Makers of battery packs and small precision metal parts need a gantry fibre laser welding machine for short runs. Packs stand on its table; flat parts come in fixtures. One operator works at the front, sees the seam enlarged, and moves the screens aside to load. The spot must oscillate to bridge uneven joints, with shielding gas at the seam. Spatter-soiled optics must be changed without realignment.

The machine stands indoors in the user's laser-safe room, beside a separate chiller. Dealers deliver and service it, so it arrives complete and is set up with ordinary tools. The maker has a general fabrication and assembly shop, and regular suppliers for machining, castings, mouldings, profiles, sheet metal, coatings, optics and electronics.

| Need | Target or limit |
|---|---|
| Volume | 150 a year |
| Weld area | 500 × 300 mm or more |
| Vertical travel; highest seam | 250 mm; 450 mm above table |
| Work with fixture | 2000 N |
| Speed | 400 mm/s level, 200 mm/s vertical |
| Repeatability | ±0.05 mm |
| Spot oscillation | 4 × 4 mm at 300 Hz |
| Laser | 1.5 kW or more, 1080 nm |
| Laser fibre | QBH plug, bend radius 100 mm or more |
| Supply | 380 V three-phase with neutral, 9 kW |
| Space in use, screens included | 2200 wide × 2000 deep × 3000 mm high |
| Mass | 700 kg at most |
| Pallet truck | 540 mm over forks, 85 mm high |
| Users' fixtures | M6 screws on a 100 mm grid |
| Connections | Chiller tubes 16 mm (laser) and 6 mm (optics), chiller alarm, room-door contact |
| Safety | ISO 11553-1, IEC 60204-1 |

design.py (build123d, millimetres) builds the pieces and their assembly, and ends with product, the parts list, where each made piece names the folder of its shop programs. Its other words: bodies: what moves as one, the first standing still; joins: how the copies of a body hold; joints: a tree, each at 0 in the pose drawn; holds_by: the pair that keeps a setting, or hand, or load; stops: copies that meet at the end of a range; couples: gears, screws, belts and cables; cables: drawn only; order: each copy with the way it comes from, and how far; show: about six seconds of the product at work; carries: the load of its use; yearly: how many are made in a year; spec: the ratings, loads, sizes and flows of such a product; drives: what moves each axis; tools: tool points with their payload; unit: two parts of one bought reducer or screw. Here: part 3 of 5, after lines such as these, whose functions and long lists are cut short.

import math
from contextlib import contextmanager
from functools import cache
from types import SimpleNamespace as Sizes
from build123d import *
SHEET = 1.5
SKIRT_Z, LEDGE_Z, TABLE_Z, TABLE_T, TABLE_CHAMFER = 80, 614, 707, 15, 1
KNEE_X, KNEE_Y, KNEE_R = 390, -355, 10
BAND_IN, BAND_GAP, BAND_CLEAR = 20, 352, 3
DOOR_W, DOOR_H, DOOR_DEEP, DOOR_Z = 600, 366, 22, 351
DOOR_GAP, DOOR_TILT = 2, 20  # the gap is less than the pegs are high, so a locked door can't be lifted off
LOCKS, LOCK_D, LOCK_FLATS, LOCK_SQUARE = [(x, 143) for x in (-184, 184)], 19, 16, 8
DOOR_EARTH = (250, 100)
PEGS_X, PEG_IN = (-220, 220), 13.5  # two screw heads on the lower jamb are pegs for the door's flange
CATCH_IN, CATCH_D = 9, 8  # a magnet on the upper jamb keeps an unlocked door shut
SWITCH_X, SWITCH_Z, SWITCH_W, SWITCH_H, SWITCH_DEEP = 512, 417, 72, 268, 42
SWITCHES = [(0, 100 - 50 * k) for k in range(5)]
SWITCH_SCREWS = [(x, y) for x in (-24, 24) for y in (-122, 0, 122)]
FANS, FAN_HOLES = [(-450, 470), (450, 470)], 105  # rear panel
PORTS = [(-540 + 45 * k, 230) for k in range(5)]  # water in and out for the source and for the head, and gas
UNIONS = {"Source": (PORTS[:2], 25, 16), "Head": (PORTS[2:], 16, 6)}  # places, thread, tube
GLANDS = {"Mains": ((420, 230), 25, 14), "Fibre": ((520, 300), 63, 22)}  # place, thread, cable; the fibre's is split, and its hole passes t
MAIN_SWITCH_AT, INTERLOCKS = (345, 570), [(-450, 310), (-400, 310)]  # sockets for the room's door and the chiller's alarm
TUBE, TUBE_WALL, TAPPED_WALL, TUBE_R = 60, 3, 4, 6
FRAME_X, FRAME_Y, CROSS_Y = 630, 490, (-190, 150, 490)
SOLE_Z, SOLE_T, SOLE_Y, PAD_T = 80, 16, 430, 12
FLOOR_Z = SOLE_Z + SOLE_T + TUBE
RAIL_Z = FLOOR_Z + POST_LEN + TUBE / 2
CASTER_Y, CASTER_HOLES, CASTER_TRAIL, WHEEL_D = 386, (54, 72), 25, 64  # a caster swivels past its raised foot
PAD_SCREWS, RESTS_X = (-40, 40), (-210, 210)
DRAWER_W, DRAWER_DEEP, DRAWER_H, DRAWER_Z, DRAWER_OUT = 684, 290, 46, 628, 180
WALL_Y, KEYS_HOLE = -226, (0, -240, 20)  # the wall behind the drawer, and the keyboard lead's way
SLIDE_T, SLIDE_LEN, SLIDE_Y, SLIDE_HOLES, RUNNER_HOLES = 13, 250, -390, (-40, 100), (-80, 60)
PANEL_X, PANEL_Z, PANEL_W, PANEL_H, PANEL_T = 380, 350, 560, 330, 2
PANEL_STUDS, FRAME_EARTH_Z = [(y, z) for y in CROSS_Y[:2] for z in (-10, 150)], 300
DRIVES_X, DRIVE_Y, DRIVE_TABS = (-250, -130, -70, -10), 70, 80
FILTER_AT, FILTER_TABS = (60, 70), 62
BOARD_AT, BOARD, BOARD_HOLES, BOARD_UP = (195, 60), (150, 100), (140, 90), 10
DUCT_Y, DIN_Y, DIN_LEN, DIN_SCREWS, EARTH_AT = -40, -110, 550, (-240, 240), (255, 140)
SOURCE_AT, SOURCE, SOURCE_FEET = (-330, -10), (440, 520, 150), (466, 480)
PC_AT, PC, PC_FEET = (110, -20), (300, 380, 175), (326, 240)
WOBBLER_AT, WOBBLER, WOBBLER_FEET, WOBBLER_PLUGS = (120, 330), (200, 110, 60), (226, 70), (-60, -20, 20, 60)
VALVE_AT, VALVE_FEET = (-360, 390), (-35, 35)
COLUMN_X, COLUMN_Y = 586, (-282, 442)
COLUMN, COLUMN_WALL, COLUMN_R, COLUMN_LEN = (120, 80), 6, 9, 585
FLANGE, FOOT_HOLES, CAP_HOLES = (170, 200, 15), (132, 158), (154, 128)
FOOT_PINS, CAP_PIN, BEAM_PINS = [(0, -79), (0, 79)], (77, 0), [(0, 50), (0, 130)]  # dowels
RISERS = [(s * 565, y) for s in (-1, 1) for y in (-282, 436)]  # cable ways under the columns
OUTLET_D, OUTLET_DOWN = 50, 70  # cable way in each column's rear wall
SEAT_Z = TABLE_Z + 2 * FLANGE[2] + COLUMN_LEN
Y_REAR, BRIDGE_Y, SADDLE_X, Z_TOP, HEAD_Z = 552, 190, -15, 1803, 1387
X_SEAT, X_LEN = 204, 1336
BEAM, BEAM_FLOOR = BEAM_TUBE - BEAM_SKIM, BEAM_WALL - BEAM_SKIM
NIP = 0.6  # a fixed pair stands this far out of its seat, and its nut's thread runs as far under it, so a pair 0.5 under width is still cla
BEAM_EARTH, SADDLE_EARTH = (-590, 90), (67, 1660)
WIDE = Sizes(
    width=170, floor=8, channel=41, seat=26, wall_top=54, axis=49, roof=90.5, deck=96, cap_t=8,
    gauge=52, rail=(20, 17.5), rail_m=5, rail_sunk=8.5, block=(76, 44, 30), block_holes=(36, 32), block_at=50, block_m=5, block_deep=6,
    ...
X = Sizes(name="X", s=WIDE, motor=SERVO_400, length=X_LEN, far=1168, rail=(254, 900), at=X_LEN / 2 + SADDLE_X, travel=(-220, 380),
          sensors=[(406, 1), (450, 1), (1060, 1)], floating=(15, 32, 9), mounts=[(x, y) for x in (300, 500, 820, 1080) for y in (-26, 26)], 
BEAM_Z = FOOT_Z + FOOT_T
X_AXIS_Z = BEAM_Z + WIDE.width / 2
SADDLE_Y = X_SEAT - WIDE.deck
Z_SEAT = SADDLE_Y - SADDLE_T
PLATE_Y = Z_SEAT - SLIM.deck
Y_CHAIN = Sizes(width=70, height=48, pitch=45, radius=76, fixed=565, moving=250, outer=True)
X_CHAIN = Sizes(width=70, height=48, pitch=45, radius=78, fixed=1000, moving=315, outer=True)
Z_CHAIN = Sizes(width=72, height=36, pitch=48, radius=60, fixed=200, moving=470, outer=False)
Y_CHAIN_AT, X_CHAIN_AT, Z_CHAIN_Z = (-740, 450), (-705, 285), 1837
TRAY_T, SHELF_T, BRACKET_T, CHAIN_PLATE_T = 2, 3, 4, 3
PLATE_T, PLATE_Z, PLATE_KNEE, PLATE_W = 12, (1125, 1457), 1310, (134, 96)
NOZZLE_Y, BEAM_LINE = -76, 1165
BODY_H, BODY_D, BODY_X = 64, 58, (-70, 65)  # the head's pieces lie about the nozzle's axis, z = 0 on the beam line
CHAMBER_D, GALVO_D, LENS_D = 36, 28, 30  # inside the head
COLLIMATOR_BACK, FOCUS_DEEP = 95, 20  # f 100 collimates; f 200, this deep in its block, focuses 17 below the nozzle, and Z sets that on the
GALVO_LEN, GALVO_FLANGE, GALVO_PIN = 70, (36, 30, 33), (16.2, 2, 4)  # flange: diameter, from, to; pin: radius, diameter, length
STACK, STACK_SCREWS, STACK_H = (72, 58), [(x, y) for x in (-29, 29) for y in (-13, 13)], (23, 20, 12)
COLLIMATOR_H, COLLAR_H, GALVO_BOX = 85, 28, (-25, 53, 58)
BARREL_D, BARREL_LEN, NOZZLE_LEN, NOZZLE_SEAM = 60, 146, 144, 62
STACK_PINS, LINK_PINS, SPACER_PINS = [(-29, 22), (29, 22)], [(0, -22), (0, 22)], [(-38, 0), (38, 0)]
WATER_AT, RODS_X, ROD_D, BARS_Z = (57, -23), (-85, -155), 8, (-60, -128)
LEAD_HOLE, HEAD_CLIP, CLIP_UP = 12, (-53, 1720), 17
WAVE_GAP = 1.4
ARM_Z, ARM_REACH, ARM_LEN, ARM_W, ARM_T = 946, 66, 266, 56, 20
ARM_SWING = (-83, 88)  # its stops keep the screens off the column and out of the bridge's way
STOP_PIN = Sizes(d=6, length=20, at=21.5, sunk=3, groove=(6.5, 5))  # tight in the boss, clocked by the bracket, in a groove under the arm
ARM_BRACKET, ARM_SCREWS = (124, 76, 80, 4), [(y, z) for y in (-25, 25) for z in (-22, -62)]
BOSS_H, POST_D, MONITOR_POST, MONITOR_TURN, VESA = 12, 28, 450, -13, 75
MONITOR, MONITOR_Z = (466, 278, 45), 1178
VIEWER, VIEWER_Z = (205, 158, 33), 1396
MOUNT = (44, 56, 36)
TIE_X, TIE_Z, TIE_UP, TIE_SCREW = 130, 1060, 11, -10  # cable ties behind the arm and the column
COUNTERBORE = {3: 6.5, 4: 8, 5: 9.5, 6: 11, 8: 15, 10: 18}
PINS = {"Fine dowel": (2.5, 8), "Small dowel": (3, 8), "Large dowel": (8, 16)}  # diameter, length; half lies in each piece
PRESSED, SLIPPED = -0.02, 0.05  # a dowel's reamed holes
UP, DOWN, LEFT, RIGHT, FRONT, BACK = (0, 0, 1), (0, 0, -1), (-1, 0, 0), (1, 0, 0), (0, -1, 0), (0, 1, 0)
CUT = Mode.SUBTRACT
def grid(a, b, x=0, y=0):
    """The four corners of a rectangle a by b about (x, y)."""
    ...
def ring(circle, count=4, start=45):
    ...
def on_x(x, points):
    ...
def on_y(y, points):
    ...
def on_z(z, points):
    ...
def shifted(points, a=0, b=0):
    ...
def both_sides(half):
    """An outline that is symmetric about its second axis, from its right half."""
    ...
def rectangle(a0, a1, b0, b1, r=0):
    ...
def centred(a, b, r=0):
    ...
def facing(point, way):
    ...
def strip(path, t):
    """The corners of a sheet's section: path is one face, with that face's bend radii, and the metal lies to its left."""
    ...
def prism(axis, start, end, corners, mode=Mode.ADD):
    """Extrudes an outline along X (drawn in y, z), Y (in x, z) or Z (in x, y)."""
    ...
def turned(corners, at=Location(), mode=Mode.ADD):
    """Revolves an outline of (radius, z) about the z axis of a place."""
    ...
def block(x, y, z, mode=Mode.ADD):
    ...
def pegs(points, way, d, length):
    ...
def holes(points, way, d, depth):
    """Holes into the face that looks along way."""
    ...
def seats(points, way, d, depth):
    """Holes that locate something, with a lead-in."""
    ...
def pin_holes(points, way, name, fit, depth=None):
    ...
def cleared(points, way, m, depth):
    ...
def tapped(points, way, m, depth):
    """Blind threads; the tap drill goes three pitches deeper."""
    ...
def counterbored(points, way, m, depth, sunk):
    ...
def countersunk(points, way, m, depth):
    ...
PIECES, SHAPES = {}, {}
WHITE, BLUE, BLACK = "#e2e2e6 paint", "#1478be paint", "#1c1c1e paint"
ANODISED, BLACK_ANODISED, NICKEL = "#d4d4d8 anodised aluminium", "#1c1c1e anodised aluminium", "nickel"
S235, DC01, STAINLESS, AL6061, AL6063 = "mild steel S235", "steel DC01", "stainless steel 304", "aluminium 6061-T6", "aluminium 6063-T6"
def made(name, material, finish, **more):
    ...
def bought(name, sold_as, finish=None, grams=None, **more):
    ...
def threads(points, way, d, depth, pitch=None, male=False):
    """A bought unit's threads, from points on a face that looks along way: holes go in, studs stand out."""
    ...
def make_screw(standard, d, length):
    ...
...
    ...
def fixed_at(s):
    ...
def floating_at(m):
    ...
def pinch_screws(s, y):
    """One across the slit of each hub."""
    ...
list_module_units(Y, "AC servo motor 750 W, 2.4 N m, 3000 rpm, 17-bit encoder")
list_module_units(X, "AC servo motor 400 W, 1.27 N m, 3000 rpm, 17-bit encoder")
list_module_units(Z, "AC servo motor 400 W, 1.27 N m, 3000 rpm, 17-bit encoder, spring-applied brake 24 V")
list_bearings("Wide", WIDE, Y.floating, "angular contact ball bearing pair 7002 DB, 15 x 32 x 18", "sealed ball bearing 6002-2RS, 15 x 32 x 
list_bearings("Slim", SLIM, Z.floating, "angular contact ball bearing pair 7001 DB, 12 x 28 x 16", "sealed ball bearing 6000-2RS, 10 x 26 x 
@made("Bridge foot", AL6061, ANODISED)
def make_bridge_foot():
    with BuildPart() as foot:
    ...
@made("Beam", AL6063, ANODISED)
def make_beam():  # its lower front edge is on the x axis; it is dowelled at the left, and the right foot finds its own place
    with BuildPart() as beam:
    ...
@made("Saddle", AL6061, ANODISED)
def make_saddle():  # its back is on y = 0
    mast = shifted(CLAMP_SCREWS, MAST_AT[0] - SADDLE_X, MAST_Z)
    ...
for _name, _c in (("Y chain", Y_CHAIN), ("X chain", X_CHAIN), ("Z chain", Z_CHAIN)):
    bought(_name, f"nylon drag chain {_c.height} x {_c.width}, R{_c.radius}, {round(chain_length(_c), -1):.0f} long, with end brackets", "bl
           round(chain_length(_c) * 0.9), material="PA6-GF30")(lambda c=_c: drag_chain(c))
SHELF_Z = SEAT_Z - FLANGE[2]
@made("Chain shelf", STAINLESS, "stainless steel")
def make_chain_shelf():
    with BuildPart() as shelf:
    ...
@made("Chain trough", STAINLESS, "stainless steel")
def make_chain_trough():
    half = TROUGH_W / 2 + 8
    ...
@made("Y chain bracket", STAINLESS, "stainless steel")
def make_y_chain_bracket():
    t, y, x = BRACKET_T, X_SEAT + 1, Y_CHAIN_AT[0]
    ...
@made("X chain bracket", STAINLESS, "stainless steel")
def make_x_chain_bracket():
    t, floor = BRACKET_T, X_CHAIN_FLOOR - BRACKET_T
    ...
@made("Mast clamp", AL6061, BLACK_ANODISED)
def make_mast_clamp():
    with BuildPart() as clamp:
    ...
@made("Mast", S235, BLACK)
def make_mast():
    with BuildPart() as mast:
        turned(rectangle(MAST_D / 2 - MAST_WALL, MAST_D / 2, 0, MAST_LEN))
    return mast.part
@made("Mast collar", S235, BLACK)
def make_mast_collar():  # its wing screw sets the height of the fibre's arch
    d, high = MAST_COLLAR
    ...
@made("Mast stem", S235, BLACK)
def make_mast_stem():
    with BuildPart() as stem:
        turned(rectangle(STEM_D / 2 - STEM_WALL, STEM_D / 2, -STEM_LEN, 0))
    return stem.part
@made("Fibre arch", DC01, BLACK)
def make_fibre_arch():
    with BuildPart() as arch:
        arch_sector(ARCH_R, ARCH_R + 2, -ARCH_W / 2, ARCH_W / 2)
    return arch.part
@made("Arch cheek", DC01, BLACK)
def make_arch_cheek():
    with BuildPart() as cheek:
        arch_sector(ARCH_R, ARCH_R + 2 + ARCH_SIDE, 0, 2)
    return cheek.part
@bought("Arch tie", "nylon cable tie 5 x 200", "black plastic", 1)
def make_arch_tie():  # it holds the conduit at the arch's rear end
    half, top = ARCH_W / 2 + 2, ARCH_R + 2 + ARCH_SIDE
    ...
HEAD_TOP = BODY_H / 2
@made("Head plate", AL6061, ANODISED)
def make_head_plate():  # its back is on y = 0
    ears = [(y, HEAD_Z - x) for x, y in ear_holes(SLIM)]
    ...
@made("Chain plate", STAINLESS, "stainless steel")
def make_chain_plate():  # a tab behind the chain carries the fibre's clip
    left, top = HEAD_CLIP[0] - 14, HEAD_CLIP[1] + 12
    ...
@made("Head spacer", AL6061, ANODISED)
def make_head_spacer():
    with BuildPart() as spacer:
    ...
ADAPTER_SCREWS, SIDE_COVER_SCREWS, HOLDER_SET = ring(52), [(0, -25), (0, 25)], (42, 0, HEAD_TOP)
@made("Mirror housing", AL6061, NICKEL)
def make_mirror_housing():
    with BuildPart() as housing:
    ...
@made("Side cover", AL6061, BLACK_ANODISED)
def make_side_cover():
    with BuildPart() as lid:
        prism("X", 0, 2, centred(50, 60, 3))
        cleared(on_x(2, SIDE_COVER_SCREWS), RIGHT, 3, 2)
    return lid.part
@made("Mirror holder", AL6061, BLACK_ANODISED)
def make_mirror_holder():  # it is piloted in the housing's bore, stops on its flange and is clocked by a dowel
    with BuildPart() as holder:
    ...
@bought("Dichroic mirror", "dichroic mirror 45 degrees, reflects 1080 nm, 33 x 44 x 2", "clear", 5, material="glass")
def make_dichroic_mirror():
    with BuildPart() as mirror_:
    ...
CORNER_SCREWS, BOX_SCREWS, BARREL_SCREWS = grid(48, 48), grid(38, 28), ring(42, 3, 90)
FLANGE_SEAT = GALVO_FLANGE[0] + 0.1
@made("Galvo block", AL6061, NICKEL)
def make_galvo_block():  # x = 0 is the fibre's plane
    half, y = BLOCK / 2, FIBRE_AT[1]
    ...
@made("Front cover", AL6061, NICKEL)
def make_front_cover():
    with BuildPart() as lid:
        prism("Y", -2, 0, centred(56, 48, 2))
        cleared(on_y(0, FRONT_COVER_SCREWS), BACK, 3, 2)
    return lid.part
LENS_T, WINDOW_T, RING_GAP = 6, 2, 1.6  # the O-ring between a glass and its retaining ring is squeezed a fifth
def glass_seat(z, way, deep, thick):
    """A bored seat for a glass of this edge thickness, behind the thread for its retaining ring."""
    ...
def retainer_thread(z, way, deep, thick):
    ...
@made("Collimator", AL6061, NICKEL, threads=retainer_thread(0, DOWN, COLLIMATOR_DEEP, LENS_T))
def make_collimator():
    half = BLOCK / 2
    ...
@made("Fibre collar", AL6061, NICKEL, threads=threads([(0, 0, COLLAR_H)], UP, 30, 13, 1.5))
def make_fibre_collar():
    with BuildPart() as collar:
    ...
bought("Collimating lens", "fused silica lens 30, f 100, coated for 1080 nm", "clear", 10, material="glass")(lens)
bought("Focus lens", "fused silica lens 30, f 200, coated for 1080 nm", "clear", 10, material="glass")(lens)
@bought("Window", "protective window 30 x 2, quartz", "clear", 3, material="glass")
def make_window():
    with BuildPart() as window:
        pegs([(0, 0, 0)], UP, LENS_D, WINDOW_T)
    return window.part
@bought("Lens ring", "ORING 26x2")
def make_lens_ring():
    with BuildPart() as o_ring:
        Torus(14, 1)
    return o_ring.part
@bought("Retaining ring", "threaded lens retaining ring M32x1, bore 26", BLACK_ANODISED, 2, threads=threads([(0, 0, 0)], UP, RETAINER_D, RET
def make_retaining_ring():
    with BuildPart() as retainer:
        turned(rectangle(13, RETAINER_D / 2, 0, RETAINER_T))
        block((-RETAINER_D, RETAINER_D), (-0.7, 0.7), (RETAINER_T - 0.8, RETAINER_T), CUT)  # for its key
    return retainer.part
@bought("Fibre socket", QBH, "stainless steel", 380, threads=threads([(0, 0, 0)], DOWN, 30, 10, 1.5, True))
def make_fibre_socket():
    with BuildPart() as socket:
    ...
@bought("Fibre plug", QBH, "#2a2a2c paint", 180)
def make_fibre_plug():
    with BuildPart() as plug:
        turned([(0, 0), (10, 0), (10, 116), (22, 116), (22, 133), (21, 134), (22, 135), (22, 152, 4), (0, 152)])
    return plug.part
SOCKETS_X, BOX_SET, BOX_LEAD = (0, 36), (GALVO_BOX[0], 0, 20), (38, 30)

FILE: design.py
@made("Galvo box", AL6061, NICKEL)
def make_galvo_box():
    left, right, high = GALVO_BOX
    with BuildPart() as box:
        block((left, right), (-BODY_D / 2, BODY_D / 2), (0, high))
        holes([(0, 0, 0)], DOWN, GALVO_D + 0.2, high - 6)
        holes([(0, 0, 0)], DOWN, FLANGE_SEAT, GALVO_FLANGE[2] - HEAD_TOP)
        prism("Z", 0, high - 6, rectangle(0, right - 5, -8.5, 8.5, 7), CUT)  # room for the leads
        counterbored(on_z(high, BOX_SCREWS), UP, 4, high, 5)
        holes([(x, 0, high) for x in SOCKETS_X], UP, 12, 6)
        holes([BOX_SET], LEFT, 4, -left)
        holes([(BOX_LEAD[0], -BODY_D / 2, BOX_LEAD[1])], FRONT, LEAD_HOLE, BODY_D / 2)
    return box.part


@bought("Head plug", "M12 panel socket with keyed plug, eight poles", "black plastic", 40, threads=threads([(0, 0, 0)], DOWN, 12, 6, 1, True))
def make_head_plug():
    with BuildPart() as plug:
        turned([(0, -6), (6, -6), (6, 0), (9, 0), (9, 12), (0, 12)])
        prism("Z", 12, 44, centred(30, 22, 4))
        pegs([(0, 0, 44)], UP, 13, 14)
    return plug.part


GALVO = "galvanometer servo motor with mirror, position detector and driver, +-15 V 1.5 A"


@bought("Galvo", GALVO, "#232427 paint", 120)
def make_galvo():  # the mirror's middle is the origin; its pilot, flange and pin locate it
    r, (flange, start, end) = GALVO_D / 2 - 0.03, GALVO_FLANGE
    with BuildPart() as galvo:
        turned([(2.03, 20), (r - 0.5, 20), (r, 20.5), (r, start), (flange / 2, start), (flange / 2, end), (r, end), (r, GALVO_LEN), (0, GALVO_LEN),
                (0, GALVO_LEN - 10), (4.2, GALVO_LEN - 10), (4.2, 30), (2.03, 30)])
        pegs([(GALVO_PIN[0], 0, start)], DOWN, *GALVO_PIN[1:])
    return galvo.part


@bought("Galvo mirror", GALVO, "chrome", 15)
def make_galvo_mirror():  # its coated face looks along +y and lies on the axis
    with BuildPart() as rotor:
        turned([(0, 9), (2, 9), (2, 30.05), (4, 30.05), (4, GALVO_LEN - 10.05), (0, GALVO_LEN - 10.05)])
        prism("Y", -1.5, 0, centred(26, 20, 6))
    return rotor.part


BARREL_FLOOR, BARREL_BORE, BARREL_LEAD, CAP_SPIGOT, CAP_PLAY = 20, 50, 70, 12, 0.05


@made("Barrel", AL6061, NICKEL)
def make_barrel():
    r, recess = BARREL_D / 2, GALVO_FLANGE[2] - GALVO_FLANGE[1]
    with BuildPart() as barrel:
        turned([(FLANGE_SEAT / 2, 0), (r - 0.5, 0), (r, 0.5), (r, BARREL_LEN), (BARREL_BORE / 2 + 0.5, BARREL_LEN), (BARREL_BORE / 2, BARREL_LEN - 0.5),
                (BARREL_BORE / 2, BARREL_FLOOR), (GALVO_D / 2 + 0.1, BARREL_FLOOR), (GALVO_D / 2 + 0.1, recess), (FLANGE_SEAT / 2, recess)])
        cleared(on_z(0, BARREL_SCREWS), DOWN, 4, BARREL_FLOOR)
        holes([(0, -r, z) for z in (BARREL_FLOOR / 2, BARREL_LEN - CAP_SPIGOT / 2)], FRONT, 4, r)
        holes([(0, r, BARREL_LEAD)], BACK, LEAD_HOLE, r)
    return barrel.part


@made("Barrel cap", AL6061, NICKEL)
def make_barrel_cap():
    r = BARREL_BORE / 2 - CAP_PLAY
    with BuildPart() as cap:
        turned([(0, -CAP_SPIGOT), (r - 0.5, -CAP_SPIGOT), (r, 0.5 - CAP_SPIGOT), (r, 0), (BARREL_D / 2, 0), (BARREL_D / 2, 6, 4), (0, 6)])
    return cap.part


def stack_block(high):
    block((-STACK[0] / 2, STACK[0] / 2), (-STACK[1] / 2, STACK[1] / 2), (-high, 0))
    cleared(on_z(0, STACK_SCREWS), UP, 4, high)
    pin_holes(on_z(0, STACK_PINS), UP, "Small dowel", PRESSED)
    holes([(0, 0, 0)], UP, 26, high)


@made("Focus block", AL6061, NICKEL, threads=retainer_thread(0, UP, FOCUS_DEEP, LENS_T))
def make_focus_block():
    with BuildPart() as body:
        stack_block(STACK_H[0])
        glass_seat(0, UP, FOCUS_DEEP, LENS_T)
        pin_holes(on_z(-STACK_H[0], STACK_PINS), DOWN, "Small dowel", SLIPPED)
        lead_in(-STACK_H[0], 1)
    return body.part


TONGUE, TONGUE_END, TONGUE_PLAY, DRAWER_LEAD = (42, 8), 22, 0.1, 1
THUMB_SCREWS, GAS_Z = [(x, -10) for x in (-27, 27)], -14.5

WINDOW_DEEP, SEAL_CORD, SEAL_D, SEAL_GROOVE = 6.3, 1.5, 36.5, (2.1, 1.1)  # the drawer's seal is squeezed a fifth
SLOT_FLOOR = -TONGUE[1] - TONGUE_PLAY


def lead_in(z, way):
    """A chamfer on the roof (way 1) or the floor (way -1) of the drawer's slot, at its mouth."""
    front, half = -STACK[1] / 2, TONGUE[0] / 2
    prism("X", -half, half, [(front, z + way * DRAWER_LEAD), (front + DRAWER_LEAD, z), (front, z)], CUT)
    with Locations(*[facing((x, front, z), BACK) for x in (-half, half)]):
        Cone(DRAWER_LEAD, 0, DRAWER_LEAD, align=(Align.CENTER, Align.CENTER, Align.MIN), mode=CUT)


@made("Window block", AL6061, NICKEL)
def make_window_block():
    side, front = TONGUE[0] / 2 + TONGUE_PLAY, -STACK[1] / 2
    with BuildPart() as body:
        stack_block(STACK_H[1])
        prism("Z", SLOT_FLOOR, 0, both_sides([(side + 4, front - 1), (side, front + 4), (side, TONGUE_END + 1, 5)]), CUT)
        lead_in(SLOT_FLOOR, -1)
        pin_holes(on_z(-STACK_H[1], STACK_PINS), DOWN, "Small dowel", SLIPPED)
        tapped(on_y(-STACK[1] / 2, THUMB_SCREWS), FRONT, 3, 7)
        holes([(STACK[0] / 2, 0, GAS_Z)], RIGHT, 4.2, STACK[0] / 2)  # shielding gas
        holes([(STACK[0] / 2, 0, GAS_Z)], RIGHT, 5, 7)
    return body.part


@made("Window drawer", AL6061, "#2a35b0 anodised aluminium", threads=retainer_thread(-TONGUE_PLAY, UP, WINDOW_DEEP, WINDOW_T))
def make_window_drawer():  # its seal bears on the focus block, shuts the lens's room and presses the tongue onto the slot's floor
    front, top = -STACK[1] / 2, -TONGUE_PLAY
    with BuildPart() as drawer:
        block((-STACK[0] / 2, STACK[0] / 2), (front - 5, front), (-STACK_H[1] + 2, top))
        prism("Z", SLOT_FLOOR, top, both_sides([(STACK[0] / 2, front - 5), (STACK[0] / 2, front), (TONGUE[0] / 2, front, 3.5), (TONGUE[0] / 2, TONGUE_END, 6)]))
        for z, way in ((top, -1), (SLOT_FLOOR, 1)):
            prism("X", -TONGUE[0], TONGUE[0], [(TONGUE_END, z + way * DRAWER_LEAD), (TONGUE_END - DRAWER_LEAD, z), (TONGUE_END, z)], CUT)
        holes([(0, 0, top)], UP, 26, TONGUE[1])
        glass_seat(top, UP, WINDOW_DEEP, WINDOW_T)
        turned(rectangle((SEAL_D - SEAL_GROOVE[0]) / 2, (SEAL_D + SEAL_GROOVE[0]) / 2, top - SEAL_GROOVE[1], top), mode=CUT)
        cleared(on_y(front - 5, THUMB_SCREWS), FRONT, 3, 5)
    return drawer.part


@bought("Drawer seal", "silicone O-ring 35 x 1.5, 50 Shore A", "#b4463c plastic", 0.3, material="silicone")
def make_drawer_seal():
    with BuildPart() as o_ring:
        Torus(SEAL_D / 2, SEAL_CORD / 2)
    return o_ring.part


@bought("Thumb screw", "knurled thumb screw M3x10", "stainless steel", 4, threads=threads([(0, 0, 0)], DOWN, 3, 10, male=True))
def make_thumb_screw():
    with BuildPart() as screw:
        turned([(0, -10), (1.5, -10), (1.5, 0), (3, 0), (3, 4), (6, 4), (6, 9, 1), (0, 9)])
    return screw.part


@made("Nozzle plate", AL6061, NICKEL, threads=threads([(0, 0, 0)], UP, 30, STACK_H[2], 1.5))
def make_nozzle_plate():
    with BuildPart() as plate:
        stack_block(STACK_H[2])
        holes([(0, 0, 0)], UP, 30, STACK_H[2])  # M30x1.5
        holes(on_z(-STACK_H[2], STACK_SCREWS), DOWN, COUNTERBORE[4], 4)
    return plate.part


NOZZLE_STUB = [(0, 11), (14, 11), (15, 10), (15, 3), (14, 3), (14, 0)]  # M30x1.5
NOZZLE_THREAD, NOZZLE_SOCKET, NOZZLE_TUBE_BORE = threads([(0, 0, 3)], UP, 30, 8, 1.5, True), (12, 16), 25
NOZZLE_TIP = NOZZLE_SEAM - NOZZLE_LEN
NOZZLE_BORES = [(24, -28), (17, -57), (13, -72), (11, NOZZLE_TIP)]  # each ends in the drill's cone


@made("Nozzle tube", AL6061, "aluminium", threads=NOZZLE_THREAD + threads([(0, 0, -NOZZLE_SEAM)], DOWN, 30, NOZZLE_SOCKET[0], 1.5))
def make_nozzle_tube():
    with BuildPart() as tube:
        turned([*NOZZLE_STUB, (21.5, 0), (21.5, -8), (18, -NOZZLE_SEAM), (0, -NOZZLE_SEAM)])
        holes([(0, 0, 11)], UP, NOZZLE_TUBE_BORE, 11 + NOZZLE_SEAM)
        for d, depth in zip((30, 28.5), NOZZLE_SOCKET):
            holes([(0, 0, -NOZZLE_SEAM)], DOWN, d, depth)
    return tube.part


@made("Nozzle", AL6061, "aluminium", threads=NOZZLE_THREAD)
def make_nozzle():
    with BuildPart() as nozzle:
        turned([*NOZZLE_STUB, (20, 0), (20, -3), (17.5, -3), (16.5, -23), (10.5, -68), (8.5, -68), (6.5, NOZZLE_TIP), (0, NOZZLE_TIP)])
        for d, z in NOZZLE_BORES:
            turned([(0, 11), (d / 2, 11), (d / 2, z), (0, z - d / 2 / math.tan(math.radians(59)))], mode=CUT)
    return nozzle.part


ADAPTER_H, LENS_TUBE_H = 70, 81


@made("Camera adapter", AL6061, NICKEL)
def make_camera_adapter():
    with BuildPart() as adapter:
        turned([(12, 0), (30, 0), (30, 8), (22, 8), (22, 38), (21, 38), (21, ADAPTER_H), (15.5, ADAPTER_H), (15, ADAPTER_H - 0.5), (15, ADAPTER_H - 12), (12, ADAPTER_H - 12)])
        cleared(on_z(8, ADAPTER_SCREWS), UP, 3, 8)
        holes([(21, 0, ADAPTER_H - 6)], RIGHT, 4, 21)
    return adapter.part


@bought("Lens tube", "camera objective f 75 with focus ring, C-mount", "#18181a paint", 210, threads=threads([(0, 0, LENS_TUBE_H)], UP, 25.4, 4, 0.794, True))
def make_lens_tube():
    with BuildPart() as tube:
        turned([(0, -12), (14.95, -12), (14.95, 0), (23, 0), (23, 9), (25, 9), (25, 20), (24, 20), (24, 52), (25.5, 52), (25.5, 74), (21, 74), (21, LENS_TUBE_H),
                (12.7, LENS_TUBE_H), (12.7, LENS_TUBE_H + 4), (0, LENS_TUBE_H + 4)])
        with PolarLocations(25.5, 16), Locations((0, 0, 63)):
            Box(1.6, 3, 16, mode=CUT)
    return tube.part


CAMERA = "crosshair camera 12 V 2 W, C-mount, with BNC and supply plugs"


@bought("Camera", CAMERA, "#b4201e paint", 150, threads=threads([(0, 0, 0)], DOWN, 25.4, 5, 0.794))
def make_camera():
    with BuildPart() as camera:
        prism("Z", 0, 56, centred(58, 58, 6))
        for z in (7, 50):
            prism("Z", z, z + 1, centred(60, 60), CUT)
            prism("Z", z, z + 1, centred(56, 56, 5))
        holes([(0, 0, 0)], DOWN, 25.4, 5)
        holes(on_y(-29, [(10, 17), (10, 43)]), FRONT, 5, 5)  # spare mounting holes
    return camera.part


@bought("Camera plug", CAMERA, NICKEL, 10)
def make_camera_plug():
    with BuildPart() as plug:
        turned([(0, 0), (6, 0), (6, 3), (8, 3), (8, 18, 1), (5, 18), (5, 24), (0, 24)])
    return plug.part


@bought("Elbow", "push-in swivel elbow M5 for 6 mm tube", NICKEL, 9, threads=threads([(0, 0, 0)], DOWN, 5, 5, male=True))
def make_elbow():  # the tube goes in along x
    with BuildPart() as elbow:
        turned([(0, -5), (2.5, -5), (2.5, 0), (4.5, 0), (4.5, 16, 2), (0, 16)])
        pegs([(0, 0, 10)], RIGHT, 10, 18)
        holes([(18, 0, 10)], RIGHT, 6, 12)
        holes([(18, 0, 10)], RIGHT, 3, 19)
        holes([(0, 0, -5)], DOWN, 2.5, 15)
    return elbow.part


ROD_LEN, ROD_IN, ROD_THREAD, BAR_END = 130, 10, 18, 13


@made("Rod", STAINLESS, "stainless steel", threads=threads([(0, 0, ROD_IN)], DOWN, ROD_D, ROD_THREAD, male=True))
def make_rod():  # M8 on the bar itself, with a jam nut
    r = ROD_D / 2
    with BuildPart() as rod:
        turned([(0, ROD_IN), (r - 0.8, ROD_IN), (r, ROD_IN - 0.8), (r, 0.5 - ROD_LEN), (r - 0.5, -ROD_LEN), (0, -ROD_LEN)])
    return rod.part


@made("Rod bar", AL6061, ANODISED)
def make_rod_bar():
    with BuildPart() as bar:
        block((RODS_X[1] - BAR_END, RODS_X[0] + BAR_END), (-8, 8), (-5, 5))
        seats([(x, 0, 5) for x in RODS_X], UP, ROD_D + 0.1, 10)
        holes([(RODS_X[0] + BAR_END, 0, 0)], RIGHT, 4, BAR_END)
        holes([(RODS_X[1] - BAR_END, 0, 0)], LEFT, 4, BAR_END)
    return bar.part


GAS_ARM = Location((0, -20, 2)) * Rot(0, -135, 0)  # its z runs down the link, from the top of the second rod
GAS_LINK = 52


@bought("Gas arm", "articulated clamp arm with two wing screws, socket M8 and stud M6", BLACK, 90,
        threads=threads([(0, 0, 0)], DOWN, ROD_D, 12) + threads([tuple((GAS_ARM * Pos(0, 0, GAS_LINK)).position)], Plane(GAS_ARM).z_dir, 6, 7, male=True))
def make_gas_arm():
    with BuildPart() as arm:
        pegs([(0, 0, 0)], UP, 18, 18)
        pegs([(0, -8, 8)], FRONT, 12, 8)
        pegs([(0, -14, 2)], FRONT, 26, 12)
        pegs([(-8, 0, 13)], LEFT, 9, 16)
        prism("Y", -4, 4, [(-22, 4, 3), (-22, 30, 5), (-34, 24, 5), (-46, 2, 4), (-38, -4, 4)])
        turned([(0, 0), (7, 0), (7, GAS_LINK), (3, GAS_LINK), (3, GAS_LINK + 7), (0, GAS_LINK + 7)], GAS_ARM)
        with Locations(GAS_ARM * Pos(11, 0, 34)):
            Box(14, 8, 8)
            with Locations((8, 0, -4)):
                Box(8, 8, 30)
        holes([(0, 0, 0)], DOWN, ROD_D, 12)
    return arm.part


@made("Gas block", AL6061, ANODISED)
def make_gas_block():
    with BuildPart() as body:
        block((-11, 20), (-10, 10), (-12, 12))
        seats([(0, 0, 12)], UP, 10.1, 12)
        holes([(0, 0, -12)], DOWN, 5, 12)
        tapped([(20, 0, 0)], RIGHT, 6, 9)
        holes([(-11, 0, 6)], LEFT, 4, 11)
    return body.part


@made("Gas tube", "copper", "copper")
def make_gas_tube():
    with BuildPart() as tube:
        turned(rectangle(3.5, 5, 0, 64))
    return tube.part


@bought("Lamp", "gooseneck LED spot lamp 24 V 3 W", "chrome", 190)
def make_lamp():  # its flange is on y = 0
    neck = [(0, -16, 0), (6, -62, 8), (14, -122, -6), (-10, -184, -58), (-52, -200, -116), (-70, -200, -165), (-68, -200, -200)]
    with BuildPart() as lamp:
        with BuildLine() as path:
            Spline(*neck, tangents=(FRONT, DOWN))
        with BuildSketch(Plane(neck[0], z_dir=FRONT)):
            Circle(4.5)
        sweep(path=path.line)
        turned([(0, 0), (15, 0), (15, 3), (7, 3), (6, 20), (0, 20)], facing((0, 0, 0), FRONT))
        turned([(0, 4), (7, 4), (17, -8, 10), (21, -36), (21, -44), (20.4, -44.5), (21, -45), (21, -60), (18, -60), (18, -56), (0, -56)], Location(neck[-1]))
        cleared([(0, -3, k) for k in (-11, 11)], FRONT, 3, 3)
    return lamp.part


# ================================================================ monitors and their arm
@made("Arm bracket", S235, WHITE)
def make_arm_bracket():
    reach, width, high, t = ARM_BRACKET
    with BuildPart() as bracket:
        prism("Y", -width / 2, width / 2, strip([(reach, 0), (0, 0, 2 * t), (0, -high)], t))
        cleared(on_x(t, ARM_SCREWS), RIGHT, 6, t)
        cleared([(ARM_REACH, 0, 0)], UP, 8, t)
        holes([(ARM_REACH + STOP_PIN.at, 0, 0)], UP, STOP_PIN.d + 0.4, t)
    return bracket.part


@made("Arm gusset", S235, WHITE)
def make_arm_gusset():
    reach, _, high, t = ARM_BRACKET
    with BuildPart() as gusset:
        prism("Y", -t / 2, t / 2, [(t + 6, -t), (reach - 16, -t), (reach - 16, -t - 4), (t + 5, 3 - high), (t, 3 - high), (t, -t - 6)])
    return gusset.part


@made("Pivot boss", "stainless steel 303", "stainless steel")
def make_pivot_boss():
    with BuildPart() as boss:
        turned([(4.5, 0), (34.5, 0), (35, 0.5), (35, BOSS_H - 0.5), (34.5, BOSS_H), (15.5, BOSS_H), (15.5, BOSS_H - 2), (8, BOSS_H - 2), (8, 6), (4.5, 6)])
        seats([(STOP_PIN.at, 0, BOSS_H)], UP, STOP_PIN.d + PRESSED, BOSS_H)
    return boss.part


bought("Stop pin", f"ISO2338 {STOP_PIN.d}x{STOP_PIN.length}")(lambda: make_dowel(STOP_PIN.d, STOP_PIN.length))


ARM_UNDER = BOSS_H + 1
PIN_TOP = ARM_UNDER + ARM_T + WAVE_GAP


@made("Pivot pin", "stainless steel 303", "stainless steel")
def make_pivot_pin():
    with BuildPart() as pin:
        turned([(0, 6), (7.5, 6), (7.97, 6.5), (7.97, PIN_TOP), (21, PIN_TOP), (21, PIN_TOP + 5), (16, PIN_TOP + 9), (0, PIN_TOP + 9)])
        tapped([(0, 0, 6)], DOWN, 8, 18)
    return pin.part


@made("Swing arm", AL6061, ANODISED)
def make_swing_arm():
    (first, last), (wide, deep) = ARM_SWING, STOP_PIN.groove
    play = math.degrees((wide - STOP_PIN.d) / 2 / STOP_PIN.at)
    with BuildPart() as arm:
        with BuildSketch():
            with Locations((ARM_LEN / 2, 0)):
                SlotCenterToCenter(ARM_LEN, ARM_W)
        extrude(amount=ARM_T)
        with BuildSketch():
            with BuildLine() as swing:
                CenterArc((0, 0), STOP_PIN.at, play - last, last - first - 2 * play)
            SlotArc(swing.edge(), wide)
        extrude(amount=deep, mode=CUT)
        seats([(0, 0, ARM_T)], UP, 16, ARM_T)
        seats([(ARM_LEN, 0, ARM_T)], UP, POST_D + 0.1, 3)
        counterbored([(ARM_LEN, 0, 0)], DOWN, 8, ARM_T, 8)
        tapped([(TIE_X + TIE_SCREW, ARM_W / 2, ARM_T / 2)], BACK, 4, 8)
    return arm.part


@made("Monitor post", AL6061, "aluminium")
def make_monitor_post():
    with BuildPart() as post:
        pegs([(0, 0, 0)], UP, POST_D, MONITOR_POST)
        tapped([(0, 0, 0)], DOWN, 8, 19)
    return post.part


MOUNT_FRONT, MOUNT_SCREWS, VESA_T = -36, [(-14, 0), (14, 0)], 4


@made("Monitor clamp", AL6061, BLACK_ANODISED)
def make_monitor_clamp():
    with BuildPart() as clamp:
        block((-MOUNT[0] / 2, MOUNT[0] / 2), (MOUNT_FRONT, MOUNT_FRONT + MOUNT[1] + 4), (-MOUNT[2] / 2, MOUNT[2] / 2))
        seats([(0, 0, MOUNT[2] / 2)], UP, POST_D + 0.1, MOUNT[2])
        tapped(on_y(MOUNT_FRONT, MOUNT_SCREWS), FRONT, 4, 10)
        holes([(0, MOUNT_FRONT + MOUNT[1] + 4, 0)], BACK, 8, 20)
    return clamp.part


@made("VESA plate", AL6061, BLACK_ANODISED)
def make_vesa_plate():  # VESA 75
    with BuildPart() as plate:
        prism("Y", -VESA_T, 0, centred(VESA + 20, VESA + 20, 8))
        cleared(on_y(0, grid(VESA, VESA)), BACK, 4, VESA_T)
        countersunk(on_y(-VESA_T, MOUNT_SCREWS), FRONT, 4, VESA_T)
    return plate.part


def screen_outline(size, bezel, chin):
    return rectangle(bezel - size[0] / 2, size[0] / 2 - bezel, chin - size[1] / 2, size[1] / 2 - bezel)


def monitor_case(size, bezel, chin, buttons):
    """Its back is on y = 0."""
    wide, high, deep = size
    with BuildPart() as case:
        prism("Y", -deep, 18 - deep, centred(wide, high, 5))
        with BuildSketch(Plane.XZ.offset(deep - 18)):
            RectangleRounded(wide - 10, high - 10, 8)
        with BuildSketch(Plane.XZ):
            RectangleRounded(0.62 * wide, 0.72 * high, 8)
        loft()
        prism("Y", -deep, 4 - deep, screen_outline(size, bezel, chin), CUT)
        for k in range(buttons):
            x = 17 * (k - (buttons - 1) / 2)
            block((x - 6, x + 6), (-deep - 1.5, -deep), (8 - high / 2, 12 - high / 2))
        holes(on_y(0, grid(VESA, VESA)), BACK, 4, 8)
    return case.part


def monitor_screen(size, bezel, chin):
    with BuildPart() as screen:
        prism("Y", 2 - size[2], 4 - size[2], screen_outline(size, bezel, chin))
    return screen.part


VESA_THREADS = threads(on_y(0, grid(VESA, VESA)), BACK, 4, 8)
LARGE, SMALL = "LCD monitor 19.5 inch, 230 V 20 W, VESA 75", "crosshair monitor 8 inch, 12 V 8 W, VESA 75"
bought("Monitor", LARGE, "#232326 plastic", 1700, threads=VESA_THREADS)(lambda: monitor_case(MONITOR, 16, 27, 0))
bought("Monitor screen", LARGE, "#74828a plastic", 500)(lambda: monitor_screen(MONITOR, 16, 27))
bought("Viewer", SMALL, "#232326 plastic", 480, threads=VESA_THREADS)(lambda: monitor_case(VIEWER, 17, 21, 7))
bought("Viewer screen", SMALL, "#44447e plastic", 120)(lambda: monitor_screen(VIEWER, 17, 21))


# ================================================================ where each copy goes, in the order of assembly
PLACES, BODIES, JOINS, ORDER = {}, {"frame": []}, [], []
now = Sizes(frame=Location(), body="frame", steps=ORDER)


@contextmanager
def within(frame=Location(), body=None):
    """What follows is placed in this frame and belongs to this body."""
    before = now.frame, now.body
    now.frame, now.body = now.frame * frame, body or now.body
    yield
    now.frame, now.body = before


def heading(way):
    return [round(v, 6) for v in (now.frame * Pos(*way)).position - now.frame.position]


def copy(name, place=Location(), body=None):
    PLACES.setdefault(name, []).append(now.frame * place)
    label = f"{name}-{len(PLACES[name])}"
    BODIES.setdefault(body or now.body, []).append(label)
    return label


def step(labels, way=UP, travel=200, path=None, tilt=None, in_place=None):
    """tilt: a point, an axis and an angle, for what is swung into its place."""
    if in_place:
        now.steps.append({"put": labels, "in_place": in_place})
        return labels
    swing = {"turn": {"at": list((now.frame * Pos(*tilt[0])).position), "axis": heading(tilt[1]), "angle": tilt[2]}} if tilt else {}
    now.steps.append({"put": labels, **swing, **({"path": [heading(move) for move in path]} if path else {"from": heading(way), "travel": travel})})
    return labels


def put(name, *places, **how):
    return step([copy(name, place) for place in places or [Location()]], **how)


@contextmanager
def group(name, **how):
    """What follows is built aside and goes in as one."""
    outer, now.steps = now.steps, []
    yield
    outer.append({"group": name, "steps": now.steps})
    now.steps = outer
    step([f"@{name}"], **how)


def join(kind, labels, others):
    JOINS.extend([a, b, kind] for a in labels for b in others)

def screws(standard, d, length, points, way, path=None):
    """Screws whose heads bear at the points, on a face that looks along way."""
    # on the gantry and the head they go in with thread-locker, which isn't listed as a join
    kind = {"ISO4762": "Cap screw M", "ISO7380": "Button screw M", "ISO10642": "Countersunk screw M", "ISO4026": "Set screw M", "TAPPING": "Tapping screw "}[standard]
    name = f"{kind}{d}x{length:g}"
    if name not in PIECES:
        bought(name, f"{standard} {'M' * (standard != 'TAPPING')}{d}x{length:g}", "zinc steel")(lambda: make_screw(standard, d, length))
    return put(name, *[facing(p, way) for p in points], way=way, travel=length + 5, path=path)


def cap_screws(d, length, points, way):
    return screws("ISO4762", d, length, points, way)


def button_screws(d, length, points, way, path=None):
    return screws("ISO7380", d, length, points, way, path)


def sunk_screws(d, length, points, way):
    return screws("ISO10642", d, length, points, way)


def tapping_screws(points, way):
    return screws("TAPPING", 4.2, 9.5, points, way)


def set_screws(d, length, tips, way):
    return screws("ISO4026", d, length, [tuple(Vector(p) + Vector(way) * length) for p in tips], way)


def dowels(name, points, way, host):
    """Dowels that are pressed halfway into a face that looks along way."""
    join("press", put(name, *[facing(p, way) * Pos(0, 0, -PINS[name][1] / 2) for p in points], way=way, travel=PINS[name][1]), host)


def frame_at(origin, x_dir, z_dir):
    return Plane(origin, x_dir, z_dir).location


DOORS = {"right": frame_at((HALF_W, 0, DOOR_Z), BACK, RIGHT), "left": frame_at((-HALF_W, 0, DOOR_Z), FRONT, LEFT), "rear": frame_at((0, HALF_D, DOOR_Z), LEFT, BACK)}
SWITCH_FACE = frame_at((SWITCH_X, SWITCH_DEEP - HALF_D, SWITCH_Z), RIGHT, FRONT)
PANEL = frame_at((PANEL_X, 0, PANEL_Z), BACK, RIGHT)
Y_FRAMES = {"left": frame_at((-COLUMN_X, Y_REAR, SEAT_Z), FRONT, UP), "right": frame_at((COLUMN_X, Y_REAR, SEAT_Z), FRONT, UP)}
X_FRAME = frame_at((-X_LEN / 2, X_SEAT, X_AXIS_Z), RIGHT, FRONT)
Z_FRAME = frame_at((SADDLE_X, Z_SEAT, Z_TOP), DOWN, FRONT)
HEAD = Pos(SADDLE_X, NOZZLE_Y, BEAM_LINE)
PIVOT = Pos(COLUMN_X + COLUMN[0] / 2 + ARM_REACH, COLUMN_Y[0], ARM_Z)
MONITORS = PIVOT * Pos(ARM_LEN, 0, -ARM_Z) * Rot(0, 0, MONITOR_TURN)
CHAINS = {"Y chain": (Y_CHAIN, frame_at((*Y_CHAIN_AT, SHELF_Z + Y_CHAIN.height / 2), FRONT, LEFT), "frame", "bridge"),
          "X chain": (X_CHAIN, frame_at((*X_CHAIN_AT, BEAM_Z + BEAM + TRAY_T + X_CHAIN.height / 2), RIGHT, FRONT), "bridge", "saddle"),
          "Z chain": (Z_CHAIN, frame_at((SADDLE_X, Z_SEAT + Z_CHAIN.height / 2, Z_CHAIN_Z), UP, RIGHT), "saddle", "head")}
FLOW_SWITCH = frame_at((PORTS[3][0], HALF_D - 20, PORTS[3][1]), UP, FRONT)  # in the head's return
FRAME_EARTH = frame_at((PANEL_POSTS[1][0], PANEL_POSTS[1][1] + TUBE / 2, FRAME_EARTH_Z), UP, BACK)
DOOR_STUD = frame_at((*DOOR_EARTH, -SHEET), BACK, DOWN)
BEAM_LUG = frame_at((BEAM_EARTH[0], X_SEAT + BEAM, BEAM_Z + BEAM_EARTH[1]), RIGHT, BACK)
SADDLE_LUG = frame_at((SADDLE_X + SADDLE_EARTH[0], SADDLE_Y, SADDLE_EARTH[1]), DOWN, BACK)
TIES = {"frame": frame_at((COLUMN_X, COLUMN_Y[0] + COLUMN[1] / 2, TIE_Z), UP, BACK), "arm": PIVOT * frame_at((TIE_X, ARM_W / 2, ARM_UNDER + ARM_T / 2), RIGHT, BACK)}
CLIPS = {"frame": frame_at((COLUMN_X, COLUMN_Y[1] + COLUMN[1] / 2, TIE_Z + TIE_SCREW), UP, BACK),
         "head": frame_at((SADDLE_X + HEAD_CLIP[0], PLATE_Y - PLATE_T - CHAIN_PLATE_T, HEAD_CLIP[1]), DOWN, FRONT)}


def earth(place, stud):
    """A serrated washer and a lug on bare metal, under a nut on a stud or under a screw of their own."""
    with within(place * Pos(0, 0, STUD_FLANGE * stud)):
        put("Lock washer", travel=20)
        put("Earth lug", Pos(0, 0, 0.7), travel=20)
        if stud:
            put("Nut M6", Pos(0, 0, 1.7), travel=20)
        else:
            button_screws(6, 10, [(0, 0, 1.7)], UP)


def fit_clip(place, length):
    with within(place):
        put("Conduit clip", travel=40)
        button_screws(4, length, [(0, 0, 3)], UP)


def weld_jambs(door, skin):
    with within(DOORS[door]):
        join("weld", put("Jamb", Pos(0, -DOOR_H / 2), Pos(0, DOOR_H / 2 + DOOR_GAP) * Rot(0, 0, 180), way=DOWN, travel=60), skin)


def weld_cabinet():
    """MIG welds on the frame, stitch welds on the sheet."""
    across, lengthwise = Pos(-CROSS_LEN / 2) * Rot(0, 90, 0), Pos(0, SIDE_LEN / 2) * Rot(90, 0, 0)
    low = FLOOR_Z - TUBE / 2
    soles = put("Sole plate", *[Pos(x, y, SOLE_Z) * Rot(0, 0, 180 * (y < 0)) for x, y in grid(2 * FRAME_X, 2 * SOLE_Y)])
    rails = put("Bottom rail", *[Pos(x, 0, low) * lengthwise for x in (-FRAME_X, FRAME_X)])
    ties = put("Cross rail", *[Pos(0, y, low) * across for y in CROSS_Y])
    with group("floor"):
        floor = put("Floor", Pos(0, 0, FLOOR_Z))
        join("press", put("Clinch nut M6", *[facing(p, DOWN) for p in on_z(FLOOR_Z, FLOOR_BOLTS)], way=DOWN, travel=20), floor)
    posts = put("Frame post", *[Pos(x, y, FLOOR_Z) for x, y in CORNER_POSTS])
    uprights = put("Frame post", *[Pos(x, y, FLOOR_Z) for x, y in PANEL_POSTS])
    studs = put("Weld stud", *[PANEL * Pos(*at) for at in PANEL_STUDS], way=RIGHT, travel=20) + put("Weld stud", FRAME_EARTH, way=BACK, travel=20)
    join("weld", studs[:2], uprights[:1])
    join("weld", studs[2:], uprights[1:])
    with group("right skin", way=UP, travel=600):
        right = put("Right skin")
        weld_jambs("right", right)
        with within(SWITCH_FACE * Pos(0, 0, -SHEET) * Rot(0, 180, 0)), group("switch box", travel=60):
            box = put("Switch box")
            join("press", put("Clinch nut M3", *[Pos(x, y) for x, y in SWITCH_SCREWS], travel=10), box)
        join("weld", box, right)
    with group("left skin", way=UP, travel=600):
        left = put("Left skin")
        weld_jambs("left", left)
    with group("rear panel", way=BACK):
        rear = put("Rear panel", Pos(0, HALF_D))
        weld_jambs("rear", rear)
    knee = put("Knee panel", Pos(0, KNEE_Y), travel=600)
    ledge = put("Ledge", Pos(0, 0, SKIN_Z[1]))
    tops = put("Top rail", *[Pos(x, 0, RAIL_Z) * lengthwise for x in (-FRAME_X, FRAME_X)])
    bearers = put("Cross rail", *[Pos(0, y, RAIL_Z) * across for y in CROSS_Y])
    guides = put("Drawer rail", *[Pos(s * (DRAWER_W / 2 + SLIDE_T + TUBE / 2), DRAWER_RAIL[0], RAIL_Z) * Rot(-90, 0, 90 + 90 * s) for s in (-1, 1)])
    join("weld", put("Drawer wall", Pos(0, WALL_Y, LEDGE_Z + BAND_H / 2)), ledge)
    pads = put("Table pad", *[Pos(s * FRAME_X, y, RAIL_Z + TUBE / 2) for s in (-1, 1) for y in COLUMN_Y])
    for y, bearer in zip(CROSS_Y, bearers):
        join("weld", put("Rest pad", *[Pos(x, y, RAIL_Z + TUBE / 2) for x in RESTS_X]), [bearer])
    band_z = LEDGE_Z + BAND_H / 2
    bands = put("Band", Pos(0, 0, band_z), Pos(0, 0, band_z) * Rot(0, 180, 0)) + put("Rear band", Pos(0, HALF_D - BAND_IN, band_z))
    for k in (0, 1):
        side = slice(2 * k, 2 * k + 2)
        join("weld", soles[side] + ties + posts[side] + floor, [rails[k]])
        join("weld", posts[side] + bearers + pads[side], [tops[k]])
        join("weld", [ties[k], bearers[k]], [uprights[k]])
    join("weld", guides, bearers[:1])
    join("weld", right + left + rear + knee, floor + ledge)
    join("weld", bands, ledge)
    join("snap", put("Ledge grommet", Pos(*KEYS_HOLE[:2], LEDGE_Z), travel=100), ledge)


def fit_running_gear():
    for x, y in grid(2 * FRAME_X, 2 * FRAME_Y):
        with within(Pos(x, math.copysign(CASTER_Y, y))):
            step([copy("Caster fork"), copy("Caster wheel")], DOWN)
            button_screws(6, 12, on_z(SOLE_Z - 3, grid(*CASTER_HOLES)), DOWN)
        with within(Pos(x, y)), group(f"foot {x:.0f} {y:.0f}", way=DOWN):
            step([copy("Foot"), copy("Foot pad")])
            put("Thin nut M16", Pos(0, 0, SOLE_Z - 8))


def fit_panels():
    with within(SWITCH_FACE):
        put("Switch plate", travel=80)
        button_screws(3, 6, on_z(1, SWITCH_SCREWS), UP)
        for parts, (x, y) in zip([("Stop guard", "Stop button"), *[("Selector",)] * 3, ("Button bezel", "Start button")], SWITCHES):
            step([copy(part, Pos(x, y, 1)) for part in parts], travel=100)
        put("Switch nut", *[Pos(x, y, -SHEET - 6) for x, y in SWITCHES], way=DOWN, travel=50)
    inside, from_above = HALF_D - SHEET, [(0, -120, 0), (0, 0, 700)]
    put("Fan", *[frame_at((x, inside, z), RIGHT, FRONT) for x, z in FANS], path=from_above)
    bolts = [p for at in FANS for p in grid(FAN_HOLES, FAN_HOLES, *at)]
    cap_screws(4, 50, on_y(HALF_D, bolts), BACK)
    put("Locking nut M4", *[facing(p, FRONT) for p in on_y(inside - 38, bolts)], path=from_above)
    put("Main switch", frame_at(on_y(HALF_D, [MAIN_SWITCH_AT])[0], RIGHT, BACK), way=BACK, travel=40)
    put("Main contacts", frame_at(on_y(inside, [MAIN_SWITCH_AT])[0], RIGHT, BACK), path=from_above)
    put("Interlock socket", *[facing(p, BACK) for p in on_y(HALF_D, INTERLOCKS)], way=BACK, travel=40)
    put("Head port nut", *[facing(p, FRONT) for p in on_y(inside, INTERLOCKS)], path=from_above)
    for name, spots in (*[(f"{n} port", spots) for n, (spots, *_) in UNIONS.items()], *[(f"{n} gland", [at]) for n, (at, *_) in GLANDS.items()]):
        put(name, *[facing(p, BACK) for p in on_y(HALF_D, spots)], way=BACK, travel=40)
        put(f"{name} nut", *[facing(p, FRONT) for p in on_y(inside, spots)], path=from_above)
    join("press", put("Flow switch", FLOW_SWITCH, path=[(0, -120, 0), (0, 0, 700)]), ["Head port-2"])


def fit_electrics():
    floor, through_left_door = FLOOR_Z + SHEET, [(0, 0, 40), (-1200, 0, 0)]
    put("Computer", Pos(*PC_AT, floor), path=through_left_door)
    put("Laser source", Pos(*SOURCE_AT, floor), path=through_left_door)
    put("Gas valve", Pos(*VALVE_AT, floor), travel=600)
    put("Wobble controller", Pos(*WOBBLER_AT, floor), travel=600)
    screws("ISO4762", 6, 12, on_z(floor + 3, FLOOR_BOLTS[:4]), UP, [(0, 0, 200), through_left_door[1]])
    cap_screws(6, 12, on_z(floor + 3, FLOOR_BOLTS[4:]), UP)
    earth(FRAME_EARTH, stud=True)
    with within(PANEL):
        with group("backplate", travel=400):
            plate = put("Backplate")
            join("press", put("Standoff", *[Pos(x, y) for x, y in grid(*BOARD_HOLES, *BOARD_AT)], way=DOWN, travel=15), plate)
            button_screws(6, 20, [(*EARTH_AT, 0)], DOWN)
            for name, z in (("Lock washer", 0), ("Nut M6", 0.7), ("Earth lug", 5.9), ("Nut M6", 6.9)):
                put(name, Pos(*EARTH_AT, PANEL_T + z), travel=30)
            with within(Pos(0, 0, PANEL_T)):
                for name, x in zip(("Drive 750", "Drive 750", "Drive 400", "Drive 400"), DRIVES_X):
                    put(name, Pos(x, DRIVE_Y))
                put("Mains filter", Pos(*FILTER_AT))
                put("Wire duct", Pos(0, DUCT_Y))
                rail = put("DIN rail", Pos(0, DIN_Y))
                tapping_screws([*[(x, DRIVE_Y + s * DRIVE_TABS, 2) for x in DRIVES_X for s in (-1, 1)], *[(FILTER_AT[0], FILTER_AT[1] + s * FILTER_TABS, 2) for s in (-1, 1)],
                                *[(x, y, z) for x in DIN_SCREWS for y, z in ((DUCT_Y, 2), (DIN_Y, 1))]], UP)
                for name, (x, *_) in DIN_UNITS.items():
                    join("snap", put(name, Pos(x, DIN_Y)), rail)
            put("Interface board", Pos(*BOARD_AT, BOARD_UP))
            button_screws(3, 6, on_z(BOARD_UP + 1.6, grid(*BOARD_HOLES, *BOARD_AT)), UP)
        for name, z in (("Washer M6", 0), ("Nut M6", 1.6)):
            put(name, *[Pos(*at, PANEL_T + z) for at in PANEL_STUDS], travel=400)


def fit_doors_and_drawer():
    """A door is set over its two pegs and swung shut against its magnet; its cams then turn behind the upper jamb."""
    from_inside = [(0, 0, -100), (100, 0, 0), (0, 500, 0)]
    for hand, frame in DOORS.items():
        with within(frame):
            tapping_screws([(x, -DOOR_H / 2, -PEG_IN) for x in PEGS_X], BACK)
            catch_y = DOOR_H / 2 + DOOR_GAP - CATCH_IN
            catch = put("Door catch", Pos(0, catch_y, -DOOR_DEEP), travel=40)
            button_screws(3, 6, [(0, catch_y, -DOOR_DEEP - SHEET)], DOWN, [(0, 0, -20), (0, -100, 0), (0, 0, 150)])
            with group(f"{hand} door", tilt=((0, 2 * SHEET - DOOR_H / 2, -2 * SHEET), RIGHT, DOOR_TILT), path=[(0, 6, 0), (0, 0, 100)]):
                door = put("Door")
                join("weld", put("Weld stud", DOOR_STUD, way=DOWN, travel=30), door)
                earth(DOOR_STUD, stud=True)
                put("Cam lock", *[Pos(x, y) for x, y in LOCKS], travel=40)
                put("Lock nut", *[Pos(x, y, -SHEET - 4) for x, y in LOCKS], way=DOWN, travel=30)
            join("magnet", door, catch)
            put("Lock cam", *[Pos(x, y, -CAM_DOWN - CAM_T) for x, y in LOCKS], path=from_inside)
            put("Large washer", *[Pos(x, y, -CAM_DOWN - CAM_T - 1.2) for x, y in LOCKS], path=from_inside)
            button_screws(5, 8, on_z(-CAM_DOWN - CAM_T - 1.2, LOCKS), DOWN, from_inside)
    for s in (-1, 1):
        with within(Pos(s * (DRAWER_W / 2 + SLIDE_T), SLIDE_Y, RAIL_Z) * Rot(0, 90 + 90 * s, 0)):
            step([copy("Slide channel"), copy("Slide runner", body="drawer")], RIGHT, 40)
            button_screws(4, 6, on_x(1.5, [(y, 0) for y in SLIDE_HOLES]), RIGHT, [(40, 0, 0), (0, 0, -200 * s)])
    with within(body="drawer"):
        with group("drawer"):
            tray = put("Drawer tray", Pos(0, DRAWER_Y + SHEET, DRAWER_Z))
            join("weld", put("Drawer front", frame_at((0, DRAWER_Y, LEDGE_Z + BAND_H / 2), RIGHT, FRONT), way=FRONT), tray)
        for s in (-1, 1):
            button_screws(4, 6, on_x(s * (DRAWER_W / 2 - SHEET), [(SLIDE_Y + y, RAIL_Z) for y in RUNNER_HOLES]), (-s, 0, 0))
        join("rests", put("Keyboard", Pos(0, DRAWER_Y + 95, DRAWER_Z + SHEET)), tray)


def fit_table_and_columns():
    with group("table"):
        table = put("Table", Pos(0, 0, TABLE_Z))
        join("snap", put("Table grommet", *[facing(p, DOWN) for p in on_z(TABLE_Z - TABLE_T, RISERS)], way=DOWN, travel=30), table)
    sunk_screws(8, 25, on_z(TABLE_Z, PAD_HOLES), UP)
    for k, (x, y) in enumerate(COLUMNS):
        with within(Pos(x, y, TABLE_Z)):
            dowels("Large dowel", on_z(0, FOOT_PINS), UP, table)
            with group(f"column {k + 1}"):
                foot = put("Column foot")
                tube = put("Monitor column" if (x, y) == (COLUMN_X, COLUMN_Y[0]) else "Column", Pos(0, 0, FLANGE[2]))
                cap = put("Column cap", Pos(0, 0, FLANGE[2] + COLUMN_LEN))
                join("weld", foot + cap, tube)
            dowels("Large dowel", on_z(SEAT_Z - TABLE_Z, [CAP_PIN]), UP, cap)
            join("snap", put("Grommet", facing((0, COLUMN[1] / 2, FLANGE[2] + COLUMN_LEN - OUTLET_DOWN), BACK), way=BACK, travel=30), tube)
            put("Washer M10", *[Pos(*p, FLANGE[2]) for p in grid(*FOOT_HOLES)], travel=20)
            cap_screws(10, 30, on_z(FLANGE[2] + 2, grid(*FOOT_HOLES)), UP)


def build_screw_set(m, title, moving):
    """Ball screw, nut, bearings, housing, coupling and motor, built aside and lowered into the base."""
    s, n, size, spins = m.s, m.name, "Wide" if m.s is WIDE else "Slim", f"{title} screw"
    nut_x, fixed_x, floating_x = m.at + s.nut_end * s.carriage / 2, fixed_at(s), floating_at(m)
    # on Z the nut's flange faces the bearing cap: low heads on both leave the upper buffer its stroke
    nut_screws, bearing_screws = (cap_screws, button_screws) if s is WIDE else (button_screws, sunk_screws)
    with group(spins):
        screw, _ = step([copy(f"{n} ball screw", body=spins), copy(f"{n} ball nut", Pos(nut_x), moving)])
        with within(body=moving):
            put(f"{size} nut block", Pos(nut_x), way=(-s.nut_end, 0, 0), travel=m.length)
            nut_screws(s.nut_m, 20, on_x(nut_x + 10 * s.nut_end, shifted(ring(s.nut_circle), 0, s.axis)), (s.nut_end, 0, 0))
        step([copy(f"{size} floating inner ring", along_screw(s, floating_x), spins), copy(f"{size} floating outer ring", along_screw(s, floating_x))], RIGHT, 30)
        with within(body=spins):
            join("snap", put(f"{size} clip", frame_at((floating_x + m.floating[2], 0, s.axis), DOWN, RIGHT), travel=30), [screw])
        with group(f"{title} support", way=RIGHT, travel=60):
            put("Floating support" if s is WIDE else "Z foot plate", Pos(m.far))
            put(BUFFERS[s.nut_end > 0], facing((m.far, *s.buffer), LEFT), way=LEFT, travel=20)
        with group(f"{title} housing", way=LEFT, travel=100):
            put(f"{n} housing")
            step([copy(f"{size} fixed inner ring", along_screw(s, fixed_x), spins), copy(f"{size} fixed outer ring", along_screw(s, fixed_x))], RIGHT, 30)
            put(f"{size} bearing cap", frame_at((s.face + NIP, 0, s.axis), BACK, RIGHT), way=RIGHT, travel=20)
            bearing_screws(4, 12, on_x(s.face + NIP + 5, grid(s.cap[1], s.cap[1], 0, s.axis)), RIGHT)
            if m is not X:
                put(BUFFERS[s.nut_end < 0], facing((s.face, *s.buffer), RIGHT), way=RIGHT, travel=20)
        with within(body=spins):
            put(f"{size} lock nut", facing((fixed_x, 0, s.axis), LEFT), way=LEFT, travel=120)
            hub = put(f"{n} coupling", along_screw(s, s.coupling[1]), way=LEFT, travel=100)
        motor = Pos(s.motor_face, 0, s.axis)
        _, rotor = step([copy(f"{n} motor", motor), copy(f"{n} rotor", motor, spins)], LEFT, 60)
        with within(along_screw(s, s.coupling[1]), spins):
            cap_screws(*s.pinch[:2], pinch_screws(s, s.pinch[0]), BACK)
        join("clamp", hub, [screw, rotor])
        cap_screws(m.motor.m, 16, on_x(s.motor_face - 8, shifted(ring(m.motor.circle), 0, s.axis)), LEFT)
    if s is WIDE:
        sunk_screws(6, 16, on_z(0, housing_holes(s) + support_holes(m)), DOWN)
    else:
        cap_screws(4, 25, on_x(5 - s.cap_t, s.end_holes), LEFT)
        cap_screws(4, 16, on_x(m.far + s.support_t - 5, s.end_holes), RIGHT)
